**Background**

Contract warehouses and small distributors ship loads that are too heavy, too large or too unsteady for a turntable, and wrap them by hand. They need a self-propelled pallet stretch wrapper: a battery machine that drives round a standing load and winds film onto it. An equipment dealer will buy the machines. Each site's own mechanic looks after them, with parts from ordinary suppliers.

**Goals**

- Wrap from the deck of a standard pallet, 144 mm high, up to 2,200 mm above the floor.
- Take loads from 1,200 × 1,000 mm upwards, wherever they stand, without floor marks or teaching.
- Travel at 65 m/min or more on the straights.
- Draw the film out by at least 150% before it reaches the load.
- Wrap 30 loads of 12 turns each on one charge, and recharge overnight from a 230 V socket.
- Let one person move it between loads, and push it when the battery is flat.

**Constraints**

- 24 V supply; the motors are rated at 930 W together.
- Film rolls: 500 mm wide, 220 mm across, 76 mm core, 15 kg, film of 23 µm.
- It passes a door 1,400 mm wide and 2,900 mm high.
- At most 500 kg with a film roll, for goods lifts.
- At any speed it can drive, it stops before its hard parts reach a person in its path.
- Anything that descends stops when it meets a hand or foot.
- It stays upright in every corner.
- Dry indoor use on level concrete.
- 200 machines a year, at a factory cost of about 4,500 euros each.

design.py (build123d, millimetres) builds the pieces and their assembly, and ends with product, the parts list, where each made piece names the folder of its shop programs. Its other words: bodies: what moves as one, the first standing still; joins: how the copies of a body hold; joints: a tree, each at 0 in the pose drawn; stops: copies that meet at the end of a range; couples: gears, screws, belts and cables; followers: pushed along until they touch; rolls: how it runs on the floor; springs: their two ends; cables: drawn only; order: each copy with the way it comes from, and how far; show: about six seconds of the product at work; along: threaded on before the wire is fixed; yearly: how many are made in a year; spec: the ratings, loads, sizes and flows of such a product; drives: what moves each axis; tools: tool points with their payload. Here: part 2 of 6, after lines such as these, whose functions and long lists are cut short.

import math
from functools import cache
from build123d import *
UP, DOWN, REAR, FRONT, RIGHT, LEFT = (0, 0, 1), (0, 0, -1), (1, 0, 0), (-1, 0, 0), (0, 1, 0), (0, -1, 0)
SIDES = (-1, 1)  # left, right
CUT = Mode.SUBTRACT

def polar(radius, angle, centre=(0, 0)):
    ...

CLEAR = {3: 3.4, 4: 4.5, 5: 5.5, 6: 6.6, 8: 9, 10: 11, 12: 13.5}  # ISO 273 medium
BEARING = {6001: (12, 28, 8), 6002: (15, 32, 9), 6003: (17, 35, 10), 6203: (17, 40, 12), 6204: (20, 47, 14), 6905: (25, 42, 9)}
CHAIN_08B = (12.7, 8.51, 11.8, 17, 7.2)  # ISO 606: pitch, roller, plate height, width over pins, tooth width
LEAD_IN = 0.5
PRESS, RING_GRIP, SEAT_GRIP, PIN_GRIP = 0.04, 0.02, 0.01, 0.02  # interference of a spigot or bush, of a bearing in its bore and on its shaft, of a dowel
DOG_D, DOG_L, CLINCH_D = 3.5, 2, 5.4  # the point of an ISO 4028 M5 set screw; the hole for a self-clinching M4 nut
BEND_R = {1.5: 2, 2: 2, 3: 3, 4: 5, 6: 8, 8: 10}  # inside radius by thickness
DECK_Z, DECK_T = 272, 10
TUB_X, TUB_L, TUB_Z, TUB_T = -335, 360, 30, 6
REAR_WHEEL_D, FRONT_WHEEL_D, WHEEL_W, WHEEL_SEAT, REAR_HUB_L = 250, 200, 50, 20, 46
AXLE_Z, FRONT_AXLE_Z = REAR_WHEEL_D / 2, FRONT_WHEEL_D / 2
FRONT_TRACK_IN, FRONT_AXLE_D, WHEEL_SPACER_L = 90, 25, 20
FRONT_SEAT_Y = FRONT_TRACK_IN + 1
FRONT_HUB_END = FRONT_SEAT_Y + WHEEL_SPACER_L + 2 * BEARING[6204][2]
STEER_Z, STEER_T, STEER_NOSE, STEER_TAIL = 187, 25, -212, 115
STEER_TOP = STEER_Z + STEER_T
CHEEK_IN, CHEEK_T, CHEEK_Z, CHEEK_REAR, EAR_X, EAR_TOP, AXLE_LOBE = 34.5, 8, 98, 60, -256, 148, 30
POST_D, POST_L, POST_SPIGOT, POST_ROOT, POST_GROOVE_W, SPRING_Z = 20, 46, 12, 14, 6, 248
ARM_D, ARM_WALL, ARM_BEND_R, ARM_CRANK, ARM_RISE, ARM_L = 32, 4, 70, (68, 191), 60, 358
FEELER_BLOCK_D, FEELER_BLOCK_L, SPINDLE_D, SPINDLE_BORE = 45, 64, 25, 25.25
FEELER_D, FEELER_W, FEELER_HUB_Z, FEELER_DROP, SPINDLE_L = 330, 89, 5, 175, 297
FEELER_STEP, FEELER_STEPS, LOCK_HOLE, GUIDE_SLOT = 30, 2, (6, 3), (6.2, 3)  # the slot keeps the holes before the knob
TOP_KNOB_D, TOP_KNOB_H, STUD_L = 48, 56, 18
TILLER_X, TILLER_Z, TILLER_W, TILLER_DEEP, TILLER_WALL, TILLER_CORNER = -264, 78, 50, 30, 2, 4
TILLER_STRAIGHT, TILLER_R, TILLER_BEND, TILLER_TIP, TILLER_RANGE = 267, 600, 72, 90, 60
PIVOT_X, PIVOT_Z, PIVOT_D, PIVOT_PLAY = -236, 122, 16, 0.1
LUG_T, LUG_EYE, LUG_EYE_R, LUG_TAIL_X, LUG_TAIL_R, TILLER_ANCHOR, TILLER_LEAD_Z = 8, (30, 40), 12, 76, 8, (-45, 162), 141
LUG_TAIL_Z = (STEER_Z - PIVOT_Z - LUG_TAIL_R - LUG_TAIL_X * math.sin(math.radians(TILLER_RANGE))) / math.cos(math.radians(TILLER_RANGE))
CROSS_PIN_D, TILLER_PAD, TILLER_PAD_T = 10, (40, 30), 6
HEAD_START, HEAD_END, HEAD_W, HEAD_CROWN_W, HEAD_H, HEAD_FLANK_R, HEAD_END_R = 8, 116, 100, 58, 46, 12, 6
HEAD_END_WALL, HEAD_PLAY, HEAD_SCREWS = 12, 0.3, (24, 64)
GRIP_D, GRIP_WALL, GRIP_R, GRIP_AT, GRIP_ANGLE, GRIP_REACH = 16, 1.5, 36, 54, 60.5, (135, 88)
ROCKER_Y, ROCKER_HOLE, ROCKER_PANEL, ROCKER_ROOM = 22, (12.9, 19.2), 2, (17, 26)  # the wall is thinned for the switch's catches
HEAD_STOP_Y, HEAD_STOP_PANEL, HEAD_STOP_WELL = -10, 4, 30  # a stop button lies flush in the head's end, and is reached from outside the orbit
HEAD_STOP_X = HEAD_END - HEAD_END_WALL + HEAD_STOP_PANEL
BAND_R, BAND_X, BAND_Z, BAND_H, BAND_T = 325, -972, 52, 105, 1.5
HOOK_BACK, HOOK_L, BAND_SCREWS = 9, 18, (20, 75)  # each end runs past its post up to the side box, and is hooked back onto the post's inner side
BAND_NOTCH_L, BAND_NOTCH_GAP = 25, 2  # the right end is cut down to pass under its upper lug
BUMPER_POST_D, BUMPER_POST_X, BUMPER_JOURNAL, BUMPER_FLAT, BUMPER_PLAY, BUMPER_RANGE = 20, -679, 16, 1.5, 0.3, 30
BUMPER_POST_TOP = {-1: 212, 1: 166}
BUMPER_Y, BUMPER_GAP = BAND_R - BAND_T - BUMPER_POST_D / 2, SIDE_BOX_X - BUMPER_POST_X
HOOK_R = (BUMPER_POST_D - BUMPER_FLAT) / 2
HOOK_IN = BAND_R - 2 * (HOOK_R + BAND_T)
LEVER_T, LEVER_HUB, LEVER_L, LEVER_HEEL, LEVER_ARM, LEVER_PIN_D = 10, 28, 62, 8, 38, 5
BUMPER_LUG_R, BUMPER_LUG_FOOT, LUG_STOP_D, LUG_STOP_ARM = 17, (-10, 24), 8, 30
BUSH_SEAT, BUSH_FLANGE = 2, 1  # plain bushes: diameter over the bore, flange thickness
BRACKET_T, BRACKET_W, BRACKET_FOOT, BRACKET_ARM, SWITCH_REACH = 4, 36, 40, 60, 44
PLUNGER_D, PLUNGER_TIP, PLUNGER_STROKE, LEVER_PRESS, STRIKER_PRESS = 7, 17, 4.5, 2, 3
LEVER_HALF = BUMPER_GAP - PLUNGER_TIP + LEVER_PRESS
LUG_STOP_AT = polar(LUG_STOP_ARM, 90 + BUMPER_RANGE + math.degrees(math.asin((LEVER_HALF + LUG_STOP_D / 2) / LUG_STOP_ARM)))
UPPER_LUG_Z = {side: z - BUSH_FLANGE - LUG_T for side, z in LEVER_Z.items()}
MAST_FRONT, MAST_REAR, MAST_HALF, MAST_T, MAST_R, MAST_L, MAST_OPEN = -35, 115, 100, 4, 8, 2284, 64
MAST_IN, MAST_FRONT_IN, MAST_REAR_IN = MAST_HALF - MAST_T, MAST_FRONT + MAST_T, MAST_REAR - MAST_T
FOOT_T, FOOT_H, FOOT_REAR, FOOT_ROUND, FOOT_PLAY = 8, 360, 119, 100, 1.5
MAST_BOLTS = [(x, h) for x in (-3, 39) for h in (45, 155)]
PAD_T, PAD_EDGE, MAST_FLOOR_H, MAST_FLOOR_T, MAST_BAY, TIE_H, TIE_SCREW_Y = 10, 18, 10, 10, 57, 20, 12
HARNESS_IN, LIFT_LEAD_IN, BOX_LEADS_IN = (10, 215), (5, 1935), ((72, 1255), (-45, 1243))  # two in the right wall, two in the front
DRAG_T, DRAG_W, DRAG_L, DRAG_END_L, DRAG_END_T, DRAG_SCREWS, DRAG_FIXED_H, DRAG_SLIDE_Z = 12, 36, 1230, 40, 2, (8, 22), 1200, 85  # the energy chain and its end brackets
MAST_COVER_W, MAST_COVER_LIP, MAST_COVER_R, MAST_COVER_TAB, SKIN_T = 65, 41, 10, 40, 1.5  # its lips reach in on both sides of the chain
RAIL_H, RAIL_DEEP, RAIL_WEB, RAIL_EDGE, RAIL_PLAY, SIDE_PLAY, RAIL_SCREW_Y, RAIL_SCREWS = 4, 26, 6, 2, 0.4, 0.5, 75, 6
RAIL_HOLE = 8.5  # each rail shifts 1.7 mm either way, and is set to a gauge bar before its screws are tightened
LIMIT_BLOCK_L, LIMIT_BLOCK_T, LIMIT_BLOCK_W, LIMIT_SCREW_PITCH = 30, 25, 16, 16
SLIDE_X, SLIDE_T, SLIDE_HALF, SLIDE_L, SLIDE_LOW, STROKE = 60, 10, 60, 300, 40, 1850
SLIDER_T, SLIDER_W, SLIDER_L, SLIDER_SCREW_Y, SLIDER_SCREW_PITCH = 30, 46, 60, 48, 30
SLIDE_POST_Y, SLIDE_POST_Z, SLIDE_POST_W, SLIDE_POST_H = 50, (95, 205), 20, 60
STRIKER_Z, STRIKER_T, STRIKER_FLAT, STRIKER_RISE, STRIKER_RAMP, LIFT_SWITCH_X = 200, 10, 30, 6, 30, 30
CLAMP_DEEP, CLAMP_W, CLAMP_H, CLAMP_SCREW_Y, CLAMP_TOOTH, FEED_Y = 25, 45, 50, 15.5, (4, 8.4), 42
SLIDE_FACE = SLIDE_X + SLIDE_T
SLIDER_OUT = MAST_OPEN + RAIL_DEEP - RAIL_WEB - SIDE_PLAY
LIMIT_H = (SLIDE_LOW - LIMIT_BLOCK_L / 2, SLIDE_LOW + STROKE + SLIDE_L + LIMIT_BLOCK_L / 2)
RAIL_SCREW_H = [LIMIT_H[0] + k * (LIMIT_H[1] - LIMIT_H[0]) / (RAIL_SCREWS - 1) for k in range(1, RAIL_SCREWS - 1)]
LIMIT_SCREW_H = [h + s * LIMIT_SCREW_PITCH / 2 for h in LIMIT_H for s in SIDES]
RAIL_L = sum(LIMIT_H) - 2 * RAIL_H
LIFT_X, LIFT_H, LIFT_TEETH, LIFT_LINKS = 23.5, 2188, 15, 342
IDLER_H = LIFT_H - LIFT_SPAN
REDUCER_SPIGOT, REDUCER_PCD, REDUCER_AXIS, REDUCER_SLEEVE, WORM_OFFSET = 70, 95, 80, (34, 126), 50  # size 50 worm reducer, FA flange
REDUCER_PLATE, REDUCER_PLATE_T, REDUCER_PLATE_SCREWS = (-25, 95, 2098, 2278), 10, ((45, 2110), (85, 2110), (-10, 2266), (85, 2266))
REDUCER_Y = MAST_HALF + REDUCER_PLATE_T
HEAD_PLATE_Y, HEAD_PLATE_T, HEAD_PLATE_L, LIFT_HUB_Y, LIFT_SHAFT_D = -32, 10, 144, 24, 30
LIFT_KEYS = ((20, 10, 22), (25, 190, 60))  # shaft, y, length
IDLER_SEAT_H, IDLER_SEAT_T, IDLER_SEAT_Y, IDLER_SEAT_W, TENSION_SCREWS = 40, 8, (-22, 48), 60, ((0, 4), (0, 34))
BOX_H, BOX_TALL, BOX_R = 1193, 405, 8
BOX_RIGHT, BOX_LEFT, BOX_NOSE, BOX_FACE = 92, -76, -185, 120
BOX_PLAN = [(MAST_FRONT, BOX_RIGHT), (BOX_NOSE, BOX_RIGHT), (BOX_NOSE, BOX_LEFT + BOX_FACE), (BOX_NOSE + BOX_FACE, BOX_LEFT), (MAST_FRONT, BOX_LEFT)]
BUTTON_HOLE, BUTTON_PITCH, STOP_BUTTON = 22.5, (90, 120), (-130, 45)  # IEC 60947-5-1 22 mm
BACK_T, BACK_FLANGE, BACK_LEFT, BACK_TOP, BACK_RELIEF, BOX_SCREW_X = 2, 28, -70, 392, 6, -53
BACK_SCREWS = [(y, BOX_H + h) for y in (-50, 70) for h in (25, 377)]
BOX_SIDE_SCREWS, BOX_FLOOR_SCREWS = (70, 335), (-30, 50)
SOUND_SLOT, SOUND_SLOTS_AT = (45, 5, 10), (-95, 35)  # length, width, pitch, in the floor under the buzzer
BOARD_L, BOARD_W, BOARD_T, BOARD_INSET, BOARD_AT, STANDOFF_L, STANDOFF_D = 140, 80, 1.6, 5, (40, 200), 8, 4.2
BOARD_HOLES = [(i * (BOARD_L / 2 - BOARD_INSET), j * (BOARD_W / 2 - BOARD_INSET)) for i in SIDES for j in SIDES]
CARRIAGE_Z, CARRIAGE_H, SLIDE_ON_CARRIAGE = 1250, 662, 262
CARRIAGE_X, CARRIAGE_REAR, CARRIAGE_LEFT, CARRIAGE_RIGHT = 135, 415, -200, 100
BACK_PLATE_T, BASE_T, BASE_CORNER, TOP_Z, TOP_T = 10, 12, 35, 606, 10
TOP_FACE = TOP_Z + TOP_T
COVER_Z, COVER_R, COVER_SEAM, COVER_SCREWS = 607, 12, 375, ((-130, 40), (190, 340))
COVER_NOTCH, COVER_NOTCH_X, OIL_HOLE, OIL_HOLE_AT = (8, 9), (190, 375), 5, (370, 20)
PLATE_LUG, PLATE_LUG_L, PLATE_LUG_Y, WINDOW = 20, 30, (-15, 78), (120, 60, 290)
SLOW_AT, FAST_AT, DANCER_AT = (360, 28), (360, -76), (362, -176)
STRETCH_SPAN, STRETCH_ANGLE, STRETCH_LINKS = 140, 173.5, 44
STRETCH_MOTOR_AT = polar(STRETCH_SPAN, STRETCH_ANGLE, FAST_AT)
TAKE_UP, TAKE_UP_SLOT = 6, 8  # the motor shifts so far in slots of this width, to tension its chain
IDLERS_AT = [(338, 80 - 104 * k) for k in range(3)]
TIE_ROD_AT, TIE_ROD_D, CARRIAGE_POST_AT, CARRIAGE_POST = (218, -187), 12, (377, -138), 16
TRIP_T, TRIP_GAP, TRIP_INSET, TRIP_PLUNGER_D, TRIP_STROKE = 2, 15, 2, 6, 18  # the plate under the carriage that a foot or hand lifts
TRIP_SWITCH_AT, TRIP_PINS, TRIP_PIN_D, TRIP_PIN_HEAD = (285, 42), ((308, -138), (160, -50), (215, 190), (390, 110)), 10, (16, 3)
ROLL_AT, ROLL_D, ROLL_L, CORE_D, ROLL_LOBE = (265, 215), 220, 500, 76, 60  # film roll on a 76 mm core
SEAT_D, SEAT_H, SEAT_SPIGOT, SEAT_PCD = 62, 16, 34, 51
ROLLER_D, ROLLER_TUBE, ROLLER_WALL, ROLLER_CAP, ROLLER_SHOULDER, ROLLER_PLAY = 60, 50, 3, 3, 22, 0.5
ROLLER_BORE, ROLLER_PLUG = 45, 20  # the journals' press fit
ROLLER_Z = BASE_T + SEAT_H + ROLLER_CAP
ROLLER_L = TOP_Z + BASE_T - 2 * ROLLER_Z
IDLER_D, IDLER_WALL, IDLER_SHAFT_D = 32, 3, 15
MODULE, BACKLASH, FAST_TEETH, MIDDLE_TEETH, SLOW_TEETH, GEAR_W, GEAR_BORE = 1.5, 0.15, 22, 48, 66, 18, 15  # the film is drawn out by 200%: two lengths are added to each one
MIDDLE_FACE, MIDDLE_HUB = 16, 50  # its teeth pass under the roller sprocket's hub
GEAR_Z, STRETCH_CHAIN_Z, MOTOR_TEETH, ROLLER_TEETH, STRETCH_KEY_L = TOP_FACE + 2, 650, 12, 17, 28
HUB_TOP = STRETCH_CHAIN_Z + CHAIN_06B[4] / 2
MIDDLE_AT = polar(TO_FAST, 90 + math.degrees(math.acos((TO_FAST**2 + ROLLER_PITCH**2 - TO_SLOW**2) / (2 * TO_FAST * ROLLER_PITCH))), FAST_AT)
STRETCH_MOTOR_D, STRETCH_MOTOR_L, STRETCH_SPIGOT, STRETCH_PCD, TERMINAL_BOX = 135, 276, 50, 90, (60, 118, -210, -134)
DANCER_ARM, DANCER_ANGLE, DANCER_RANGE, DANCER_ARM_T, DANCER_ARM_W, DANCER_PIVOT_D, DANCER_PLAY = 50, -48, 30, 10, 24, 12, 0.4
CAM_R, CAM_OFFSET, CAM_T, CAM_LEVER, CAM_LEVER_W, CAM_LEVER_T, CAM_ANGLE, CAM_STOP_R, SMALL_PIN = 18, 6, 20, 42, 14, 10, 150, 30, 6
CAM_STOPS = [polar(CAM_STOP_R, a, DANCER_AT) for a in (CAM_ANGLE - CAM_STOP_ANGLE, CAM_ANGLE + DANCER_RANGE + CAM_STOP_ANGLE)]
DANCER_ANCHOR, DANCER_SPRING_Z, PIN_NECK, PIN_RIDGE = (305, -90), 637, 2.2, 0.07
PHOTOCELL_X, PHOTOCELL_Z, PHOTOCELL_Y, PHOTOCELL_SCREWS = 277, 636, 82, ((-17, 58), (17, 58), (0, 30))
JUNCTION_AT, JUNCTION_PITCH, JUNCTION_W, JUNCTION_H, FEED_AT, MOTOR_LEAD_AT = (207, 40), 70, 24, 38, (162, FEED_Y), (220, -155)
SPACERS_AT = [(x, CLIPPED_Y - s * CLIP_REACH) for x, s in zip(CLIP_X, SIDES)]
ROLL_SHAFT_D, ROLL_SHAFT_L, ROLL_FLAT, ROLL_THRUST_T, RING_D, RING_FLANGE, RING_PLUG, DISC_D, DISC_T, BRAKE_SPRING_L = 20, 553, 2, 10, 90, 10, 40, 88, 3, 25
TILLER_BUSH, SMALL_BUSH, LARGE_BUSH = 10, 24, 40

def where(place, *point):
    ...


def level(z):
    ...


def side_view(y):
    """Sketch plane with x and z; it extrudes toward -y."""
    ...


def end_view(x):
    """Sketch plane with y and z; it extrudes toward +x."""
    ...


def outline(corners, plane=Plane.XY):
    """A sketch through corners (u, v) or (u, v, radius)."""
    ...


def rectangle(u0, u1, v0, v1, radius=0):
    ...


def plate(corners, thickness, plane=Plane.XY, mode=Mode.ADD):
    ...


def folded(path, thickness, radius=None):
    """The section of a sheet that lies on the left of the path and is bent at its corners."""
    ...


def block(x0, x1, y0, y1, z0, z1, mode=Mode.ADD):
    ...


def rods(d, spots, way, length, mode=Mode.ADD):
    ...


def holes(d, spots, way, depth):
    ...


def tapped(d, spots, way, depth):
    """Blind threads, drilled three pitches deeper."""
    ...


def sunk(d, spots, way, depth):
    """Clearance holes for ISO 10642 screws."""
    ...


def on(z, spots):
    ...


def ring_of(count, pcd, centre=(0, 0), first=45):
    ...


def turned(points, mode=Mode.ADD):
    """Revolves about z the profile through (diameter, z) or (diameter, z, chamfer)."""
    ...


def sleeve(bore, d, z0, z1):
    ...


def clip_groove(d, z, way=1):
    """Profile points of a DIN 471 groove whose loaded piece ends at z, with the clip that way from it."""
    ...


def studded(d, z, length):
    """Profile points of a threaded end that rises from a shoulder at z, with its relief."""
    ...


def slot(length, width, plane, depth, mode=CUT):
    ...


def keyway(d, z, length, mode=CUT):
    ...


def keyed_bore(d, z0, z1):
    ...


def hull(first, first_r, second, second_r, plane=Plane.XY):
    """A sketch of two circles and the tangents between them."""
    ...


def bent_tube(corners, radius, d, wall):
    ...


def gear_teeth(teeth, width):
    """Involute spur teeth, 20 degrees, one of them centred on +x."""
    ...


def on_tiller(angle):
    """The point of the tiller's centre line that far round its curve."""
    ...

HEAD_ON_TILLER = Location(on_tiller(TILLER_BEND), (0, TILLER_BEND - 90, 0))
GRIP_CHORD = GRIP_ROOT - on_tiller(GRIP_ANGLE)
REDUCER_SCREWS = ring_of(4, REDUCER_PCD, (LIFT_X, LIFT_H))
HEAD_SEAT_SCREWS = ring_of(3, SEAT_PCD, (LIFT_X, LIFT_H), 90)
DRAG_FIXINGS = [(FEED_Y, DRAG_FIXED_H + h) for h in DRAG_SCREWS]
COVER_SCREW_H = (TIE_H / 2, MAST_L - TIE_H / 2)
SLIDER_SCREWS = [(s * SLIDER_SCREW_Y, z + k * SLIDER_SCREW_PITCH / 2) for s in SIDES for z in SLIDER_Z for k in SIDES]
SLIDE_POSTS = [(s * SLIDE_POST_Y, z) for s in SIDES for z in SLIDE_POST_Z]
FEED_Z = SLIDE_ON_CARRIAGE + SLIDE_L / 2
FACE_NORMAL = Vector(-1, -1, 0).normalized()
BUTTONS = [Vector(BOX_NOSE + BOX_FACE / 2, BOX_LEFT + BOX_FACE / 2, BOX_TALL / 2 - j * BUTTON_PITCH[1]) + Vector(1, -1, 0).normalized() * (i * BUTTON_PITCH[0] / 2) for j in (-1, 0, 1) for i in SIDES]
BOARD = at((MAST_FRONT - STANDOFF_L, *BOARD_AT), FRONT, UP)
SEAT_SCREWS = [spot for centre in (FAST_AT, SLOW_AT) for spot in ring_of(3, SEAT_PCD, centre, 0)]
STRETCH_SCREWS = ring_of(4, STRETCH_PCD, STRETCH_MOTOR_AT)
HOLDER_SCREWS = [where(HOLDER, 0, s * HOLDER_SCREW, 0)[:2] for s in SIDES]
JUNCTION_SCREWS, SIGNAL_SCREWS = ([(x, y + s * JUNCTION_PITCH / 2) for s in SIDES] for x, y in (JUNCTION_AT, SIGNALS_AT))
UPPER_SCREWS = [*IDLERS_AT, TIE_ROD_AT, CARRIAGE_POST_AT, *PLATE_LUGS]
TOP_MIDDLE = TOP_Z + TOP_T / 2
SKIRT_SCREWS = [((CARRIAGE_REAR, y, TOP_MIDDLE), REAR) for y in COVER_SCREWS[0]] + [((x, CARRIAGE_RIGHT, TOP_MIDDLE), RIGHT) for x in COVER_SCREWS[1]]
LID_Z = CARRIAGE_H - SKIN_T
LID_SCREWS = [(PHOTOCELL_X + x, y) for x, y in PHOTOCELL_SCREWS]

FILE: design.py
def cheek(top):
    with BuildPart() as part:
        plate([(STEER_NOSE, top), (STEER_NOSE, EAR_TOP, 4), (EAR_X, EAR_TOP, 6), (EAR_X, CHEEK_Z, 6), (-2 * AXLE_LOBE, CHEEK_Z, 20), (-AXLE_LOBE, FRONT_AXLE_Z - AXLE_LOBE, 20),
               (AXLE_LOBE, FRONT_AXLE_Z - AXLE_LOBE, 20), (CHEEK_REAR, CHEEK_Z, 20), (CHEEK_REAR, top)], CHEEK_T)
        for d, spot in ((FRONT_AXLE_D + 0.3, (0, FRONT_AXLE_Z)), (PIVOT_D, (PIVOT_X, PIVOT_Z)), (CROSS_PIN_D - PIN_GRIP, TILLER_ANCHOR)):
            holes(d, on(0, [spot]), UP, CHEEK_T)
    return part.part


def make_left_cheek():
    return cheek(STEER_TOP)


def make_right_cheek():
    return cheek(STEER_Z)


def make_front_axle():
    end = FRONT_HUB_END - 0.5
    with BuildPart() as part:
        turned([(0, -end), (WHEEL_SEAT, -end, 1), (WHEEL_SEAT, -FRONT_SEAT_Y), (FRONT_AXLE_D, -FRONT_SEAT_Y, LEAD_IN), (FRONT_AXLE_D, FRONT_SEAT_Y, LEAD_IN), (WHEEL_SEAT, FRONT_SEAT_Y), (WHEEL_SEAT, end, 1), (0, end)])
        for s in SIDES:
            tapped(8, [(0, 0, s * end)], (0, 0, -s), 20)
    return part.part


def make_wheel_spacer():
    with BuildPart() as part:
        sleeve(WHEEL_SEAT + 0.25, FRONT_AXLE_D, 0, WHEEL_SPACER_L)
    return part.part


def post(hook=None):
    """Stands on its shoulder; a spring's hook lies in a groove at that height."""
    length, half = hook + POST_D / 2 if hook else POST_L, POST_GROOVE_W / 2
    groove = [(POST_D, hook - half), (POST_ROOT, hook - half), (POST_ROOT, hook + half), (POST_D, hook + half)] if hook else []
    with BuildPart() as part:
        turned([(0, 1 - DECK_T), (POST_SPIGOT, 1 - DECK_T, LEAD_IN), (POST_SPIGOT, 0), (POST_D, 0), *groove, (POST_D, length, 1), (0, length)])
    return part.part


def make_spring_post():
    return post(SPRING_Z - STEER_TOP)


def make_anchor_post():
    return post(DECK_Z - SPRING_Z)


def make_stop_post():
    return post()


ARM_PATH = [(0, 0, 0), (ARM_CRANK[0], 0, 0), (ARM_CRANK[1], 0, ARM_RISE), (ARM_L - FEELER_BLOCK_L / 2, 0, ARM_RISE)]


def make_feeler_arm():
    with BuildPart() as part:
        bent_tube(ARM_PATH, ARM_BEND_R, ARM_D, ARM_WALL)
    return part.part


def make_feeler_block():
    """Along z; the spindle crosses it along x, between the lock knob on +y and the guide screw."""
    half, r = FEELER_BLOCK_L / 2, FEELER_BLOCK_D / 2
    with BuildPart() as part:
        turned([(0, -half), (FEELER_BLOCK_D, -half, LEAD_IN), (FEELER_BLOCK_D, half, 4), (0, half)])
        holes(SPINDLE_BORE, [(-r, 0, 0)], REAR, 2 * r)
        holes(8, [(0, r, 0)], LEFT, r)
        holes(6, [(0, -r, 0)], RIGHT, r)
    return part.part


LOCK_HOLES = [FEELER_DROP + k * FEELER_STEP for k in range(-FEELER_STEPS, FEELER_STEPS + 1)]
FEELER_RANGE = FEELER_STEPS * FEELER_STEP
GUIDE_SLOT_L = 2 * FEELER_RANGE + 6
GUIDE_PLACE = Plane((GUIDE_SLOT[1] - SPINDLE_D / 2, 0, FEELER_DROP), x_dir=UP, z_dir=FRONT)


def make_feeler_spindle():
    with BuildPart() as part:
        turned([(0, 0), (SPINDLE_D, 0, 1), *clip_groove(SPINDLE_D, FEELER_HUB_Z, -1), *clip_groove(SPINDLE_D, FEELER_W), (SPINDLE_D, SPINDLE_L, 1), *studded(12, SPINDLE_L, STUD_L)])
        holes(LOCK_HOLE[0], [(SPINDLE_D / 2, 0, z) for z in LOCK_HOLES], FRONT, LOCK_HOLE[1])
        slot(GUIDE_SLOT_L, GUIDE_SLOT[0], GUIDE_PLACE, GUIDE_SLOT[1])
    return part.part


def make_top_knob():
    with BuildPart() as part:
        turned([(0, 0), (SPINDLE_D + 1, 0), (TOP_KNOB_D, TOP_KNOB_H - 10), (TOP_KNOB_D, TOP_KNOB_H, 2), (0, TOP_KNOB_H)])
        tapped(12, [(0, 0, 0)], UP, STUD_L + 4)
    return part.part


# ---- Tiller
def make_tiller():
    with BuildLine() as path:
        Line((0, 0, 0), on_tiller(0))
        ThreePointArc(on_tiller(0), on_tiller(TILLER_BEND / 2), on_tiller(TILLER_BEND))
        Line(on_tiller(TILLER_BEND), where(HEAD_ON_TILLER, TILLER_TIP, 0, 0))
    with BuildPart() as part:
        with BuildSketch():
            RectangleRounded(TILLER_DEEP, TILLER_W, TILLER_CORNER)
            RectangleRounded(TILLER_DEEP - 2 * TILLER_WALL, TILLER_W - 2 * TILLER_WALL, TILLER_CORNER - TILLER_WALL, mode=CUT)
        sweep(path=path.line)
        holes(TILLER_BUSH, [(0, 0, TILLER_LEAD_Z - TILLER_Z)], REAR, TILLER_DEEP)
        holes(CLEAR[4], [where(HEAD_ON_TILLER, x, 0, -TILLER_DEEP) for x in HEAD_SCREWS], Plane(HEAD_ON_TILLER).z_dir, 2 * TILLER_DEEP)
    return part.part


GRIP_PATH = [(0, TILLER_W / 2, 0), (0, GRIP_REACH[0], 0), (-GRIP_CHORD.length, GRIP_REACH[1], 0), (-GRIP_CHORD.length, TILLER_W / 2, 0)]


def make_grip():
    with BuildPart() as part:
        bent_tube(GRIP_PATH, GRIP_R, GRIP_D, GRIP_WALL)
    return part.part


def make_tiller_lug():
    """About the pivot: the spring's eye above it, and the tail that meets the steering plate."""
    front, low = TILLER_X - PIVOT_X - 6, -20
    with BuildPart() as part:
        plate([(front, low, 4), (LUG_TAIL_X, low), (LUG_TAIL_X, LUG_TAIL_Z), (*LUG_EYE,), (front, LUG_EYE[1], 4)], LUG_T)
        extrude(hull(LUG_EYE, LUG_EYE_R, (LUG_TAIL_X, LUG_TAIL_Z), LUG_TAIL_R), LUG_T, dir=UP)
        holes(PIVOT_D + BUSH_SEAT, [(0, 0, 0)], UP, LUG_T)
        holes(CROSS_PIN_D - PIN_GRIP, on(0, [LUG_EYE]), UP, LUG_T)
    return part.part


def make_tiller_pad():
    """Spreads the stop buffer's push over the tiller's wall."""
    with BuildPart() as part:
        plate(rectangle(-TILLER_PAD[0] / 2, TILLER_PAD[0] / 2, -TILLER_PAD[1] / 2, TILLER_PAD[1] / 2, 4), TILLER_PAD_T)
    return part.part


def make_tiller_pin():
    grip, d = CHEEK_IN + CHEEK_T + 0.2, PIVOT_D - PIVOT_PLAY
    with BuildPart() as part:
        turned([(0, -grip - 4), (d, -grip - 4, LEAD_IN), *clip_groove(d, -grip, -1), *clip_groove(d, grip), (d, grip + 4, LEAD_IN), (0, grip + 4)])
    return part.part


def head_shell():
    """The tiller's head before it is parted at the grips: six-sided, with rounded flanks and a rounded end."""
    w, crown, h, end = HEAD_W / 2, HEAD_CROWN_W / 2, HEAD_H / 2, HEAD_END - HEAD_END_WALL
    with BuildPart() as part:
        plate([(-crown, -h), (crown, -h), (w, 0, HEAD_FLANK_R), (crown, h), (-crown, h), (-w, 0, HEAD_FLANK_R)], HEAD_END - HEAD_START, end_view(HEAD_START))
        fillet(part.edges().group_by(Axis.X)[-1], HEAD_END_R)
        chamfer(part.edges().group_by(Axis.X)[0], 1.5)
        plate(rectangle(-TILLER_W / 2 - HEAD_PLAY, TILLER_W / 2 + HEAD_PLAY, -TILLER_DEEP / 2, TILLER_DEEP / 2, TILLER_CORNER - 1), end, end_view(0), CUT)
        holes(GRIP_D + 3, [(GRIP_AT, -w, 0)], RIGHT, HEAD_W)
        for (wide, high), x in ((ROCKER_HOLE, HEAD_END), (ROCKER_ROOM, HEAD_END - ROCKER_PANEL)):
            block(end, x, ROCKER_Y - wide / 2, ROCKER_Y + wide / 2, -high / 2, high / 2, CUT)
        holes(BUTTON_HOLE, [(end, HEAD_STOP_Y, 0)], REAR, HEAD_END_WALL)
        holes(HEAD_STOP_WELL, [(HEAD_STOP_X, HEAD_STOP_Y, 0)], REAR, HEAD_END_WALL)
    return part.part


def make_head_top():
    with BuildPart() as part:
        add(head_shell())
        block(0, HEAD_END - HEAD_END_WALL, -HEAD_W, HEAD_W, -HEAD_H, 0, CUT)
        holes(5, [(x, 0, TILLER_DEEP / 2) for x in HEAD_SCREWS], UP, 6.5)
    return part.part


def make_head_bottom():
    with BuildPart() as part:
        add(head_shell())
        block(0, HEAD_END - HEAD_END_WALL - HEAD_PLAY, -HEAD_W, HEAD_W, -HEAD_H, -HEAD_PLAY, Mode.INTERSECT)
        holes(CLEAR[4], [(x, 0, -HEAD_H / 2) for x in HEAD_SCREWS], UP, HEAD_H / 2)
        holes(8, [(x, 0, -HEAD_H / 2) for x in HEAD_SCREWS], UP, 3)
    return part.part


# ---- Bumper
def band_turn(centre, radius, way):
    """Half a turn of the band, with that inside radius, bulging to the front (-1) or the rear (1)."""
    with BuildSketch() as sketch, Locations(centre):
        Circle(radius + BAND_T)
        Circle(radius, mode=CUT)
        Rectangle(3 * radius, 3 * radius, align=(Align.MAX if way > 0 else Align.MIN, Align.CENTER), mode=CUT)
    extrude(sketch.sketch, BAND_H, dir=UP)


def make_bumper_band():
    """Its nose folds back 310 mm, to the tiller's foot, with 330 N at most, and springs out again."""
    post = BUMPER_POST_X - BAND_X
    leg = post + HOOK_BACK
    with BuildPart() as part:
        band_turn((0, 0), BAND_R - BAND_T, -1)
        for s in SIDES:
            block(0, leg, s * (BAND_R - BAND_T), s * BAND_R, 0, BAND_H)
            band_turn((leg, s * (BAND_R - BAND_T - HOOK_R)), HOOK_R, 1)
            block(leg - HOOK_L, leg, s * HOOK_IN, s * (HOOK_IN + BAND_T), 0, BAND_H)
        plate(rectangle(post - BAND_NOTCH_L, post + BAND_R, UPPER_LUG_Z[1] - BAND_NOTCH_GAP - BAND_Z, 2 * BAND_H, 4), BAND_R, side_view(BAND_R), CUT)
        holes(CLEAR[5], [(post, -HOOK_IN - BAND_T, z) for z in BAND_SCREWS], RIGHT, 2 * (HOOK_IN + BAND_T))
    return part.part


BUMPER_SHOULDER = {side: z - BUMPER_PLAY - TUB_Z for side, z in UPPER_LUG_Z.items()}
BUMPER_FLAT_Z = {side: (BAND_Z - TUB_Z - 0.5, shoulder + 1) for side, shoulder in BUMPER_SHOULDER.items()}


def bumper_post(side):
    """Bright bar, h9; it goes up through the band's hook, whose end is screwed to the flat that faces -y."""
    length, shoulder, r = BUMPER_POST_TOP[side] - TUB_Z, BUMPER_SHOULDER[side], BUMPER_POST_D / 2
    with BuildPart() as part:
        turned([(0, 0), (BUMPER_POST_D, 0, 1), (BUMPER_POST_D, shoulder, 1), (BUMPER_JOURNAL, shoulder), (BUMPER_JOURNAL, length, 1), (0, length)])
        block(-r, r, -r, BUMPER_FLAT - r, *BUMPER_FLAT_Z[side], CUT)
        holes(5, [(0, -r, BAND_Z - TUB_Z + z) for z in BAND_SCREWS], RIGHT, BUMPER_POST_D)
        holes(LEVER_PIN_D + 0.02, [(-r, 0, length - LEVER_T / 2)], REAR, BUMPER_POST_D)
    return part.part


def make_left_post():
    return bumper_post(-1)


def make_right_post():
    return bumper_post(1)


def make_bumper_lever():
    """About its post: it holds the switch's plunger in, and its heel rests on the side box."""
    heel = LEVER_L - LEVER_HEEL
    with BuildPart() as part:
        plate([(-LEVER_HALF, 0), (LEVER_HALF, 0), (LEVER_HALF, heel, 3), (BUMPER_GAP, heel, 2), (BUMPER_GAP, LEVER_L, 2), (-LEVER_HALF, LEVER_L, 8)], LEVER_T)
        rods(LEVER_HUB, [(0, 0, 0)], UP, LEVER_T)
        holes(BUMPER_JOURNAL + 0.03, [(0, 0, 0)], UP, LEVER_T)
        holes(LEVER_PIN_D - PIN_GRIP, [(-LEVER_HUB / 2, 0, LEVER_T / 2)], REAR, LEVER_HUB)
    return part.part


def bumper_lug(journal):
    plate(rectangle(0, BUMPER_GAP, *BUMPER_LUG_FOOT), LUG_T)
    rods(2 * BUMPER_LUG_R, [(0, 0, 0)], UP, LUG_T)
    holes(journal + BUSH_SEAT, [(0, 0, 0)], UP, LUG_T)


def make_lower_lug():
    with BuildPart() as part:
        bumper_lug(BUMPER_POST_D)
    return part.part


def make_upper_lug():
    """Its horn carries the pin that ends the lever's swing."""
    with BuildPart() as part:
        extrude(hull((0, 0), BUMPER_LUG_R, LUG_STOP_AT, LUG_STOP_D + 2), LUG_T, dir=UP)
        bumper_lug(BUMPER_JOURNAL)
        holes(LUG_STOP_D - PIN_GRIP, on(0, [LUG_STOP_AT]), UP, LUG_T)
    return part.part


# ---- Mast and lift
def make_mast():
    path = [(MAST_REAR, MAST_OPEN), (MAST_REAR, MAST_HALF), (MAST_FRONT, MAST_HALF), (MAST_FRONT, -MAST_HALF), (MAST_REAR, -MAST_HALF), (MAST_REAR, -MAST_OPEN)]
    with BuildPart() as part:
        plate(folded(path, MAST_T, MAST_R), MAST_L)
        holes(CLEAR[10], [(x, -MAST_HALF, h) for x, h in MAST_BOLTS], RIGHT, 2 * MAST_HALF)
        holes(RAIL_HOLE, [(MAST_REAR, s * RAIL_SCREW_Y, h) for s in SIDES for h in (*RAIL_SCREW_H, *LIMIT_SCREW_H)], FRONT, MAST_T)
        for d, spots in ((REDUCER_SPIGOT + 0.3, [(LIFT_X, LIFT_H)]), (6, REDUCER_PLATE_SCREWS), (SMALL_BUSH, [LIFT_LEAD_IN]), (LARGE_BUSH, [HARNESS_IN])):
            holes(d, [(x, MAST_HALF, h) for x, h in spots], LEFT, MAST_T)
        for d, spots in ((SMALL_BUSH, BOX_LEADS_IN), (4, [*BACK_SCREWS, *DRAG_FIXINGS])):
            holes(d, [(MAST_FRONT, y, h) for y, h in spots], REAR, MAST_T)
    return part.part


def make_mast_cap():
    with BuildPart() as part:
        plate(rectangle(MAST_FRONT, MAST_REAR, -MAST_HALF, MAST_HALF, MAST_R + MAST_T), MAST_T)
    return part.part


def make_mast_floor():
    with BuildPart() as part:
        plate([(MAST_FRONT_IN, -MAST_IN, MAST_R + 2), (MAST_BAY, -MAST_IN), (MAST_BAY, MAST_IN), (MAST_FRONT_IN, MAST_IN, MAST_R + 2)], MAST_FLOOR_T)
        holes(CLEAR[8], [(LIFT_X + x, y, 0) for x, y in TENSION_SCREWS], UP, MAST_FLOOR_T)
    return part.part


def make_mast_tie():
    with BuildPart() as part:
        plate(rectangle(-MAST_OPEN, MAST_OPEN, -TIE_H / 2, TIE_H / 2), MAST_T)
        holes(4, [(s * TIE_SCREW_Y, 0, 0) for s in SIDES], UP, MAST_T)
    return part.part


def mast_pad(thickness, hole):
    (x0, h0), (x1, h1) = MAST_BOLTS[0], MAST_BOLTS[-1]
    with BuildPart() as part:
        plate(rectangle(x0 - PAD_EDGE, x1 + PAD_EDGE, h0 - PAD_EDGE, h1 + PAD_EDGE, 6), thickness)
        holes(hole, on(0, MAST_BOLTS), UP, thickness)
    return part.part


def make_bolt_pad():
    return mast_pad(PAD_T, 10)


def make_foot_shim():
    """One sheet thinner or thicker is taken where the folded widths ask for it."""
    return mast_pad(FOOT_PLAY, CLEAR[10] + 1)


def make_reducer_plate():
    """It is screwed to the reducer on the bench, and then to the mast from outside."""
    with BuildPart() as part:
        plate(rectangle(*REDUCER_PLATE, 8), REDUCER_PLATE_T)
        holes(REDUCER_SPIGOT + 0.3, [(LIFT_X, LIFT_H, 0)], UP, REDUCER_PLATE_T)
        holes(CLEAR[6], on(0, REDUCER_PLATE_SCREWS), UP, REDUCER_PLATE_T)
        sunk(8, on(REDUCER_PLATE_T, REDUCER_SCREWS), DOWN, REDUCER_PLATE_T)
    return part.part


def make_head_plate():
    """About the lift shaft."""
    top = MAST_L - LIFT_H
    with BuildPart() as part:
        plate([(MAST_FRONT_IN - LIFT_X, top), (MAST_FRONT_IN - LIFT_X, top - HEAD_PLATE_L), (MAST_BAY - LIFT_X, top - HEAD_PLATE_L, 20), (MAST_BAY - LIFT_X, top)], HEAD_PLATE_T)
        holes(SEAT_SPIGOT + 0.3, [(0, 0, 0)], UP, HEAD_PLATE_T)
        holes(5, [(x - LIFT_X, h - LIFT_H, 0) for x, h in HEAD_SEAT_SCREWS], UP, HEAD_PLATE_T)
    return part.part

def make_mast_cover():
    half, tab = MAST_COVER_W / 2, TIE_H + 2
    with BuildPart() as part:
        plate(folded([(-MAST_COVER_LIP, half), (0, half), (0, -half), (-MAST_COVER_LIP, -half)], SKIN_T, MAST_COVER_R), MAST_L - 2 * tab, level(tab))
        plate(rectangle(-MAST_COVER_TAB / 2, MAST_COVER_TAB / 2, 0, MAST_L, 3), SKIN_T, end_view(0))
        holes(CLEAR[4], [(0, s * TIE_SCREW_Y, h) for s in SIDES for h in COVER_SCREW_H], REAR, SKIN_T)
    return part.part


RAIL_IN = (SLIDE_FACE - RAIL_PLAY - MAST_REAR_IN, SLIDE_FACE + SLIDER_T + RAIL_PLAY - MAST_REAR_IN)
RAIL_SECTION = [(0, 0), (0, RAIL_DEEP - RAIL_EDGE), (-RAIL_EDGE, RAIL_DEEP), (RAIL_IN[0] - RAIL_WEB, RAIL_DEEP), (RAIL_IN[0] - RAIL_WEB, 0), (RAIL_IN[0], 0),
                (RAIL_IN[0], RAIL_DEEP - RAIL_WEB), (RAIL_IN[1], RAIL_DEEP - RAIL_WEB), (RAIL_IN[1], 0)]


def make_rail():
    """An extruded channel, about the middle of its length."""
    with BuildPart() as part:
        plate(RAIL_SECTION, RAIL_L, level(-RAIL_L / 2))
        for d, heights in ((5, RAIL_SCREW_H), (CLEAR[5], LIMIT_SCREW_H)):
            holes(d, [(0, RAIL_SCREW_Y - MAST_OPEN, h - sum(LIMIT_H) / 2) for h in heights], FRONT, -RAIL_IN[1])
    return part.part


def make_limit_block():
    with BuildPart() as part:
        block(-LIMIT_BLOCK_T, 0, -LIMIT_BLOCK_W / 2, LIMIT_BLOCK_W / 2, -LIMIT_BLOCK_L / 2, LIMIT_BLOCK_L / 2)
        holes(5, [(0, 0, s * LIMIT_SCREW_PITCH / 2) for s in SIDES], FRONT, LIMIT_BLOCK_T)
    return part.part


def make_slide_plate():
    with BuildPart() as part:
        plate(rectangle(-SLIDE_HALF, SLIDE_HALF, 0, SLIDE_L, 4), SLIDE_T)
        slot(2 * SLIDE_HALF - 50, SMALL_BUSH, Plane((FEED_Y + 23, SLIDE_L / 2, 0)), SLIDE_T)
        holes(6, on(0, SLIDER_SCREWS), UP, SLIDE_T)
        holes(4, [(FEED_Y, DRAG_SLIDE_Z + z, 0) for z in DRAG_SCREWS], UP, SLIDE_T)
        holes(CLEAR[6], [(s * CLAMP_SCREW_Y, SLIDE_L / 2, 0) for s in SIDES], UP, SLIDE_T)
    return part.part


SLIDE_POST_L = CARRIAGE_X - BACK_PLATE_T - SLIDE_FACE


def make_slide_post():
    with BuildPart() as part:
        block(0, SLIDE_POST_L, -SLIDE_POST_W / 2, SLIDE_POST_W / 2, -SLIDE_POST_H / 2, SLIDE_POST_H / 2)
        tapped(10, [(SLIDE_POST_L, 0, 0)], FRONT, 20)
    return part.part


def make_striker():
    """A ramp at each end; its flat runs past the switch's roller and holds it in."""
    face, flat = LIFT_SWITCH_X + PLUNGER_TIP - STRIKER_PRESS - SLIDE_X, STRIKER_FLAT / 2
    end = flat + STRIKER_RISE / math.tan(math.radians(STRIKER_RAMP))
    with BuildPart() as part:
        plate([(0, -end), (0, end), (face + STRIKER_RISE, end), (face, flat), (face, -flat), (face + STRIKER_RISE, -end)], STRIKER_T)
    return part.part


SLIDER_SPAN = (SLIDER_OUT - SLIDER_SCREW_Y - SLIDER_W, SLIDER_OUT - SLIDER_SCREW_Y)
SLIDER_BORE, SLIDER_WASHER_T, SLIDER_CORNER = (13, 9.5), 1.6, 2


def make_slider():
    """Between its two screws, which run along z."""
    spots = [(s * SLIDER_SCREW_PITCH / 2, 0, SLIDER_T) for s in SIDES]
    with BuildPart() as part:
        plate(rectangle(-SLIDER_L / 2, SLIDER_L / 2, *SLIDER_SPAN, SLIDER_CORNER), SLIDER_T)
        holes(CLEAR[6], spots, DOWN, SLIDER_T)
        holes(SLIDER_BORE[0], spots, DOWN, SLIDER_BORE[1])
    return part.part


CLAMP_SLOT = (CHAIN_08B[3] + 0.2, CHAIN_08B[2] + 0.1)
CLAMP_TEETH = [(k - 1.5) * CHAIN_08B[0] for k in range(4)]


def make_chain_clamp():
    """Its teeth stand between the chain's rollers, and the slide plate shuts the slot."""
    with BuildPart() as part:
        block(-CLAMP_H / 2, CLAMP_H / 2, -CLAMP_W / 2, CLAMP_W / 2, -CLAMP_DEEP, 0)
        block(-CLAMP_H, CLAMP_H, -CLAMP_SLOT[0] / 2, CLAMP_SLOT[0] / 2, -CLAMP_SLOT[1], 0, CUT)
        with Locations(*[(x, 0, CLAMP_TOOTH[1] / 2 - CLAMP_SLOT[1]) for x in CLAMP_TEETH]):
            Box(CLAMP_TOOTH[0], CHAIN_08B[4], CLAMP_TOOTH[1])
        holes(6, [(0, s * CLAMP_SCREW_Y, 0) for s in SIDES], DOWN, CLAMP_DEEP)
    return part.part


HEAD_SEAT_Y, JOURNAL_D = HEAD_PLATE_Y + SEAT_H, BEARING[6203][0] + SEAT_GRIP


def make_lift_shaft():
    """Along z, from the chain's plane; it fits the reducer's 25 mm hollow shaft."""
    start, shoulder, end = HEAD_SEAT_Y - BEARING[6203][2] - 1, REDUCER_Y + REDUCER_SLEEVE[0], REDUCER_Y + REDUCER_SLEEVE[1] - 0.5
    with BuildPart() as part:
        turned([(0, start), (JOURNAL_D, start, LEAD_IN), (JOURNAL_D, HEAD_SEAT_Y), (20, HEAD_SEAT_Y, LEAD_IN), *clip_groove(20, -CHAIN_08B[4] / 2, -1), (20, LIFT_HUB_Y), (LIFT_SHAFT_D, LIFT_HUB_Y, LEAD_IN),
                (LIFT_SHAFT_D, shoulder, LEAD_IN), (25, shoulder), (25, end, 1), (0, end)])
        tapped(8, [(0, 0, end)], DOWN, 20)
        for d, z, length in LIFT_KEYS:
            keyway(d, z, length)
    return part.part


def bearing_seat(hole):
    """For a 6203 bearing; its spigot goes into the plate below z = 0."""
    seat, width = BEARING[6203][1] - RING_GRIP, BEARING[6203][2]
    with BuildPart() as part:
        turned([(28, -3), (SEAT_SPIGOT, -3, LEAD_IN), (SEAT_SPIGOT, 0), (SEAT_D, 0, LEAD_IN), (SEAT_D, SEAT_H, 1), (seat, SEAT_H, LEAD_IN), (seat, SEAT_H - width), (28, SEAT_H - width)])
        holes(hole, on(0, ring_of(3, SEAT_PCD, first=0)), UP, SEAT_H)
    return part.part


def make_bearing_seat():
    return bearing_seat(5)


def make_head_seat():
    return bearing_seat(CLEAR[5])


def make_idler_seat():
    rise = IDLER_H - IDLER_SEAT_H
    with BuildPart() as part:
        plate(folded([(IDLER_SEAT_Y[0], rise + 20), (IDLER_SEAT_Y[0], 0), (IDLER_SEAT_Y[1], 0)], IDLER_SEAT_T), IDLER_SEAT_W, end_view(-IDLER_SEAT_W / 2))
        holes(12.5, [(0, IDLER_SEAT_Y[0], rise)], RIGHT, IDLER_SEAT_T)
        holes(8, on(0, TENSION_SCREWS), UP, IDLER_SEAT_T)
    return part.part


IDLER_PIN_SHOULDER, IDLER_STUD_L = -IDLER_SEAT_Y[0] - IDLER_SEAT_T, 26


def make_idler_pin():
    """From the middle of its 6002 bearing."""
    bore, width = BEARING[6002][0] + SEAT_GRIP, BEARING[6002][2]
    with BuildPart() as part:
        turned([(0, -width), (bore, -width, LEAD_IN), *clip_groove(bore, -width / 2, -1), (bore, width / 2), (20, width / 2), (20, IDLER_PIN_SHOULDER), *studded(12, IDLER_PIN_SHOULDER, IDLER_STUD_L)])
    return part.part


# ---- Control box
def make_box_wrap():
    with BuildPart() as part:
        plate(folded(BOX_PLAN, SKIN_T, BOX_R), BOX_TALL - 2 * SKIN_T, level(SKIN_T))
        holes(BUTTON_HOLE, [spot + FACE_NORMAL for spot in BUTTONS], -FACE_NORMAL, 4)
        holes(BUTTON_HOLE, [(STOP_BUTTON[0], BOX_RIGHT, STOP_BUTTON[1])], LEFT, SKIN_T)
        holes(CLEAR[4], [(BOX_SCREW_X, BOX_RIGHT, h) for h in BOX_SIDE_SCREWS], LEFT, SKIN_T)
    return part.part


def box_end():
    with BuildPart() as part:
        plate([BOX_PLAN[0], *[(*corner, BOX_R + SKIN_T) for corner in BOX_PLAN[1:-1]], BOX_PLAN[-1]], SKIN_T)
    return part.part


def make_box_roof():
    return box_end()


def make_box_floor():
    with BuildPart() as part:
        add(box_end())
        holes(CLEAR[4], [(BOX_SCREW_X, y, 0) for y in BOX_FLOOR_SCREWS], UP, SKIN_T)
        with BuildSketch(), Locations(SOUND_SLOTS_AT), GridLocations(0, SOUND_SLOT[2], 1, 9):
            SlotOverall(*SOUND_SLOT[:2])
        extrude(amount=SKIN_T, mode=CUT)
    return part.part


def make_box_back():
    right, lip, bend = BOX_RIGHT - SKIN_T, MAST_FRONT - BACK_FLANGE, BACK_T + BEND_R[BACK_T]
    low, near = SKIN_T + bend + BACK_RELIEF, right - bend - BACK_RELIEF
    with BuildPart() as part:
        plate(folded([(MAST_FRONT, BACK_LEFT), (MAST_FRONT, right), (lip, right)], BACK_T), BACK_TOP - low, level(low))
        plate(folded([(lip, SKIN_T), (MAST_FRONT, SKIN_T), (MAST_FRONT, low)], BACK_T), near - BACK_LEFT, side_view(near))
        holes(CLEAR[4], [(MAST_FRONT, y, h - BOX_H) for y, h in (*BACK_SCREWS, *DRAG_FIXINGS)], FRONT, BACK_T)
        holes(SMALL_BUSH + 1, [(MAST_FRONT, y, h - BOX_H) for y, h in BOX_LEADS_IN], FRONT, BACK_T)
        holes(STANDOFF_D, [where(BOARD, x, y, -STANDOFF_L) for x, y in BOARD_HOLES], FRONT, BACK_T)
        holes(CLINCH_D, [(BOX_SCREW_X, right, h) for h in BOX_SIDE_SCREWS], LEFT, BACK_T)
        holes(CLINCH_D, [(BOX_SCREW_X, y, SKIN_T) for y in BOX_FLOOR_SCREWS], UP, BACK_T)
    return part.part


def make_control_board():
    with BuildPart() as part:
        plate(rectangle(-BOARD_L / 2, BOARD_L / 2, -BOARD_W / 2, BOARD_W / 2), BOARD_T)
        holes(3.2, on(0, BOARD_HOLES), UP, BOARD_T)
    return part.part


# ---- Carriage
def make_back_plate():
    with BuildPart() as part:
        plate(rectangle(-CARRIAGE_RIGHT, CARRIAGE_RIGHT, 0, CARRIAGE_H), BACK_PLATE_T)
        plate(rectangle(-WINDOW[0] / 2, WINDOW[0] / 2, *WINDOW[1:], 30), BACK_PLATE_T, mode=CUT)
        holes(CLEAR[10], [(y, z + SLIDE_ON_CARRIAGE, 0) for y, z in SLIDE_POSTS], UP, BACK_PLATE_T)
        holes(SMALL_BUSH, [(FEED_Y, FEED_Z, 0)], UP, BACK_PLATE_T)
    return part.part


BASE_PLAN = [(CARRIAGE_X, CARRIAGE_LEFT, BASE_CORNER), (CARRIAGE_REAR, CARRIAGE_LEFT, BASE_CORNER), (CARRIAGE_REAR, CARRIAGE_RIGHT + BASE_CORNER, BASE_CORNER),
             (ROLL_AT[0] + ROLL_LOBE / 2, ROLL_AT[1] + ROLL_LOBE, ROLL_LOBE), (ROLL_AT[0] - ROLL_LOBE, ROLL_AT[1] + ROLL_LOBE, ROLL_LOBE), (CARRIAGE_X, CARRIAGE_RIGHT)]


def make_base_plate():
    with BuildPart() as part:
        plate(BASE_PLAN, BASE_T)
        holes(TRIP_PIN_D + 1, on(0, TRIP_PINS), UP, BASE_T)
        holes(12, on(0, [TRIP_SWITCH_AT]), UP, BASE_T)
        holes(SEAT_SPIGOT + 0.3, on(0, [FAST_AT, SLOW_AT]), UP, BASE_T)
        holes(DANCER_PIVOT_D + BUSH_SEAT, on(0, [DANCER_AT]), UP, BASE_T)
        holes(ROLL_SHAFT_D + 0.2, on(0, [ROLL_AT]), UP, BASE_T)
        sunk(5, on(0, SEAT_SCREWS), UP, BASE_T)
        sunk(6, on(0, [*IDLERS_AT, TIE_ROD_AT]), UP, BASE_T)
    return part.part


def make_trip_plate():
    """Its tongue reaches under the back plate, which passes close by the deck, and its round lobe under the whole film roll."""
    with BuildPart() as part:
        with BuildSketch():
            add(outline(BASE_PLAN))
            offset(amount=-TRIP_INSET, kind=Kind.INTERSECTION)
            add(outline(rectangle(CARRIAGE_X - BACK_PLATE_T, TRIP_SWITCH_AT[0], -CARRIAGE_RIGHT, CARRIAGE_RIGHT, 6)))
            with Locations(ROLL_AT):
                Circle(ROLL_D / 2)
        extrude(amount=TRIP_T)
        holes(CLEAR[5], on(0, TRIP_PINS), UP, TRIP_T)
    return part.part


def make_trip_pin():
    """It hangs by its head in a wide hole, so that the trip plate can tilt."""
    (head_d, head_h), neck = TRIP_PIN_HEAD, TRIP_GAP + BASE_T
    with BuildPart() as part:
        turned([(0, 0), (TRIP_PIN_D, 0, LEAD_IN), (TRIP_PIN_D, neck), (head_d, neck), (head_d, neck + head_h, LEAD_IN), (0, neck + head_h)])
        tapped(5, [(0, 0, 0)], UP, 12)
    return part.part


def make_top_plate():
    rear, right, left, step = CARRIAGE_REAR - SKIN_T, CARRIAGE_RIGHT - SKIN_T, CARRIAGE_LEFT + SKIN_T + 0.5, CARRIAGE_X + SKIN_T + 0.5
    with BuildPart() as part:
        plate([(CARRIAGE_X, right), (CARRIAGE_X, -CARRIAGE_RIGHT), (step, -CARRIAGE_RIGHT), (step, left, COVER_R + 1), (rear, left, COVER_R + 1), (rear, right, COVER_R + 1)], TOP_T)
        for d, spots in ((SEAT_SPIGOT + 0.3, [FAST_AT, SLOW_AT]), (SMALL_BUSH, [FEED_AT, MOTOR_LEAD_AT]), (BEARING[6003][0], [MIDDLE_AT]),
                         (DANCER_PIVOT_D + BUSH_SEAT, [DANCER_AT]), (SMALL_PIN - PIN_GRIP, [*CAM_STOPS, DANCER_ANCHOR]), (4, [*HOLDER_SCREWS, *JUNCTION_SCREWS, *SPACERS_AT])):
            holes(d, on(0, spots), UP, TOP_T)
        for width, spots in ((STRETCH_SPIGOT + 0.3, [STRETCH_MOTOR_AT]), (TAKE_UP_SLOT, STRETCH_SCREWS)):
            for spot in spots:
                slot(width + TAKE_UP, width, Plane((*polar(TAKE_UP / 2, STRETCH_ANGLE, spot), 0), x_dir=(*polar(1, STRETCH_ANGLE), 0), z_dir=UP), TOP_T)
        sunk(5, on(TOP_T, SEAT_SCREWS), DOWN, TOP_T)
        sunk(6, on(TOP_T, UPPER_SCREWS), DOWN, TOP_T)
        for (x, y, _), way in SKIRT_SCREWS:
            tapped(4, [Vector(x, y, TOP_T / 2) - Vector(way) * SKIN_T], -Vector(way), 9)
    return part.part


def make_carriage_post():
    half, length = CARRIAGE_POST / 2, TOP_Z - BASE_T
    with BuildPart() as part:
        block(-half, half, -half, half, 0, length)
        tapped(6, [(0, 0, length)], DOWN, 14)
    return part.part


def make_plate_lug():
    with BuildPart() as part:
        block(-PLATE_LUG / 2, PLATE_LUG / 2, -PLATE_LUG_L / 2, PLATE_LUG_L / 2, 0, PLATE_LUG)
        holes(6, [(0, 0, 0)], UP, PLATE_LUG)
    return part.part


def make_tie_rod():
    length = TOP_Z - BASE_T
    with BuildPart() as part:
        turned([(0, 0), (TIE_ROD_D, 0, LEAD_IN), (TIE_ROD_D, length, LEAD_IN), (0, length)])
        tapped(6, [(0, 0, 0)], UP, 14)
        tapped(6, [(0, 0, length)], DOWN, 14)
    return part.part


COVER_PLAN = [(CARRIAGE_X, -CARRIAGE_RIGHT - 1), (CARRIAGE_X, CARRIAGE_LEFT), (CARRIAGE_REAR, CARRIAGE_LEFT), (CARRIAGE_REAR, CARRIAGE_RIGHT), (COVER_SEAM, CARRIAGE_RIGHT)]


def make_cover_skirt():
    with BuildPart() as part:
        plate(folded(COVER_PLAN, SKIN_T, COVER_R), LID_Z - COVER_Z)
        holes(CLEAR[4], [(CARRIAGE_REAR, y, TOP_MIDDLE - COVER_Z) for y in COVER_SCREWS[0]], FRONT, SKIN_T)
        for x in COVER_NOTCH_X:
            slot(2 * COVER_NOTCH[1], COVER_NOTCH[0], Plane((x, CARRIAGE_LEFT, 0), x_dir=UP, z_dir=RIGHT), SKIN_T)
    return part.part


def make_cover_side():
    with BuildPart() as part:
        plate(rectangle(CARRIAGE_X + 0.5, COVER_SEAM, COVER_Z, LID_Z), SKIN_T)
        holes(CLEAR[4], [(x, TOP_MIDDLE, 0) for x in COVER_SCREWS[1]], UP, SKIN_T)
        holes(20, [(PHOTOCELL_X, PHOTOCELL_Z, 0)], UP, SKIN_T)
    return part.part


def make_cover_lid():
    with BuildPart() as part:
        plate([*[(*corner, COVER_R + SKIN_T) for corner in COVER_PLAN[1:-1]], (CARRIAGE_X, CARRIAGE_RIGHT)], SKIN_T)
        holes(CLEAR[4], on(0, LID_SCREWS), UP, SKIN_T)
        holes(OIL_HOLE, on(0, [OIL_HOLE_AT]), UP, SKIN_T)
    return part.part


def make_photocell_bracket():
    """Hangs from z = 0; thread M18 x 1."""
    drop = LID_Z - PHOTOCELL_Z
    with BuildPart() as part:
        plate(folded([(PHOTOCELL_Y, -drop - 15), (PHOTOCELL_Y, 0), (20, 0)], BRACKET_T), 50, end_view(-25))
        holes(4, on(0, PHOTOCELL_SCREWS), DOWN, BRACKET_T)
        holes(18, [(0, PHOTOCELL_Y, -drop)], LEFT, BRACKET_T)
    return part.part


def make_roller_tube():
    length, bore, deep = ROLLER_L - 2 * ROLLER_CAP, ROLLER_TUBE - 2 * ROLLER_WALL, ROLLER_PLUG + 1
    with BuildPart() as part:
        turned([(ROLLER_BORE, 0, LEAD_IN), (ROLLER_TUBE, 0), (ROLLER_TUBE, length), (ROLLER_BORE, length, LEAD_IN), (ROLLER_BORE, length - deep), (bore, length - deep), (bore, deep), (ROLLER_BORE, deep)])
    return part.part


def make_roller_coat():
    """Soft rubber, 50 Shore A, which grips the film; it is vulcanised onto the blasted and primed roller."""
    with BuildPart() as part:
        sleeve(ROLLER_TUBE, ROLLER_D, 0, ROLLER_L)
    return part.part


def journal_cap(shoulder=ROLLER_CAP):
    """Profile points of a roller's end cap, whose outer face is z = 0, up to its 6203 seat."""
    plug, end = ROLLER_BORE + PRESS, -ROLLER_CAP - ROLLER_PLUG
    return [(0, end), (plug, end, 1), (plug, -ROLLER_CAP), (ROLLER_TUBE, -ROLLER_CAP), (ROLLER_TUBE, 0), (ROLLER_SHOULDER, 0), (ROLLER_SHOULDER, shoulder), (JOURNAL_D, shoulder)]


def make_lower_journal():
    end = ROLLER_CAP + BEARING[6203][2] + 1
    with BuildPart() as part:
        turned([*journal_cap(), (JOURNAL_D, end, LEAD_IN), (0, end)])
    return part.part


ROLLER_TOP = ROLLER_Z + ROLLER_L
STRETCH_KEY_Z = (GEAR_Z + HUB_TOP) / 2 - ROLLER_TOP


def make_upper_journal():
    gear, top = GEAR_Z - ROLLER_TOP, HUB_TOP - ROLLER_TOP
    with BuildPart() as part:
        turned([*journal_cap(ROLLER_CAP - ROLLER_PLAY), (JOURNAL_D, gear, 0.3), (GEAR_BORE, gear), *clip_groove(GEAR_BORE, top), (GEAR_BORE, top + 4, LEAD_IN), (0, top + 4)])
        keyway(GEAR_BORE, STRETCH_KEY_Z, STRETCH_KEY_L)
    return part.part


def make_fast_gear():
    with BuildPart() as part:
        gear_teeth(FAST_TEETH, GEAR_W)
        keyed_bore(GEAR_BORE, 0, GEAR_W)
    return part.part


SLOW_HUB = (30, HUB_TOP - GEAR_Z)


def make_slow_gear():
    with BuildPart() as part:
        gear_teeth(SLOW_TEETH, GEAR_W)
        rods(SLOW_HUB[0], [(0, 0, 0)], UP, SLOW_HUB[1])
        keyed_bore(GEAR_BORE, 0, SLOW_HUB[1])
    return part.part


MIDDLE_W = 2 * BEARING[6003][2]


def make_middle_gear():
    with BuildPart() as part:
        gear_teeth(MIDDLE_TEETH, MIDDLE_FACE)
        rods(MIDDLE_HUB, [(0, 0, 0)], UP, MIDDLE_W)
        holes(BEARING[6003][1] - RING_GRIP, [(0, 0, 0)], UP, MIDDLE_W)
    return part.part


def make_gear_stub():
    spigot, bore, seat = BEARING[6003][0] + PRESS, BEARING[6003][0] + SEAT_GRIP, GEAR_Z - TOP_FACE
    with BuildPart() as part:
        turned([(0, -TOP_T), (spigot, -TOP_T, LEAD_IN), (spigot, 0), (22, 0), (22, seat), (bore, seat), *clip_groove(bore, seat + MIDDLE_W), (bore, seat + MIDDLE_W + 3.5, LEAD_IN), (0, seat + MIDDLE_W + 3.5)])
    return part.part


def make_idler_tube():
    seat, width, bore = BEARING[6001][1] - RING_GRIP, BEARING[6001][2], IDLER_D - 2 * IDLER_WALL
    with BuildPart() as part:
        turned([(seat, 0, LEAD_IN), (IDLER_D, 0, LEAD_IN), (IDLER_D, ROLLER_L, LEAD_IN), (seat, ROLLER_L, LEAD_IN), (seat, ROLLER_L - width), (bore, ROLLER_L - width), (bore, width), (seat, width)])
    return part.part
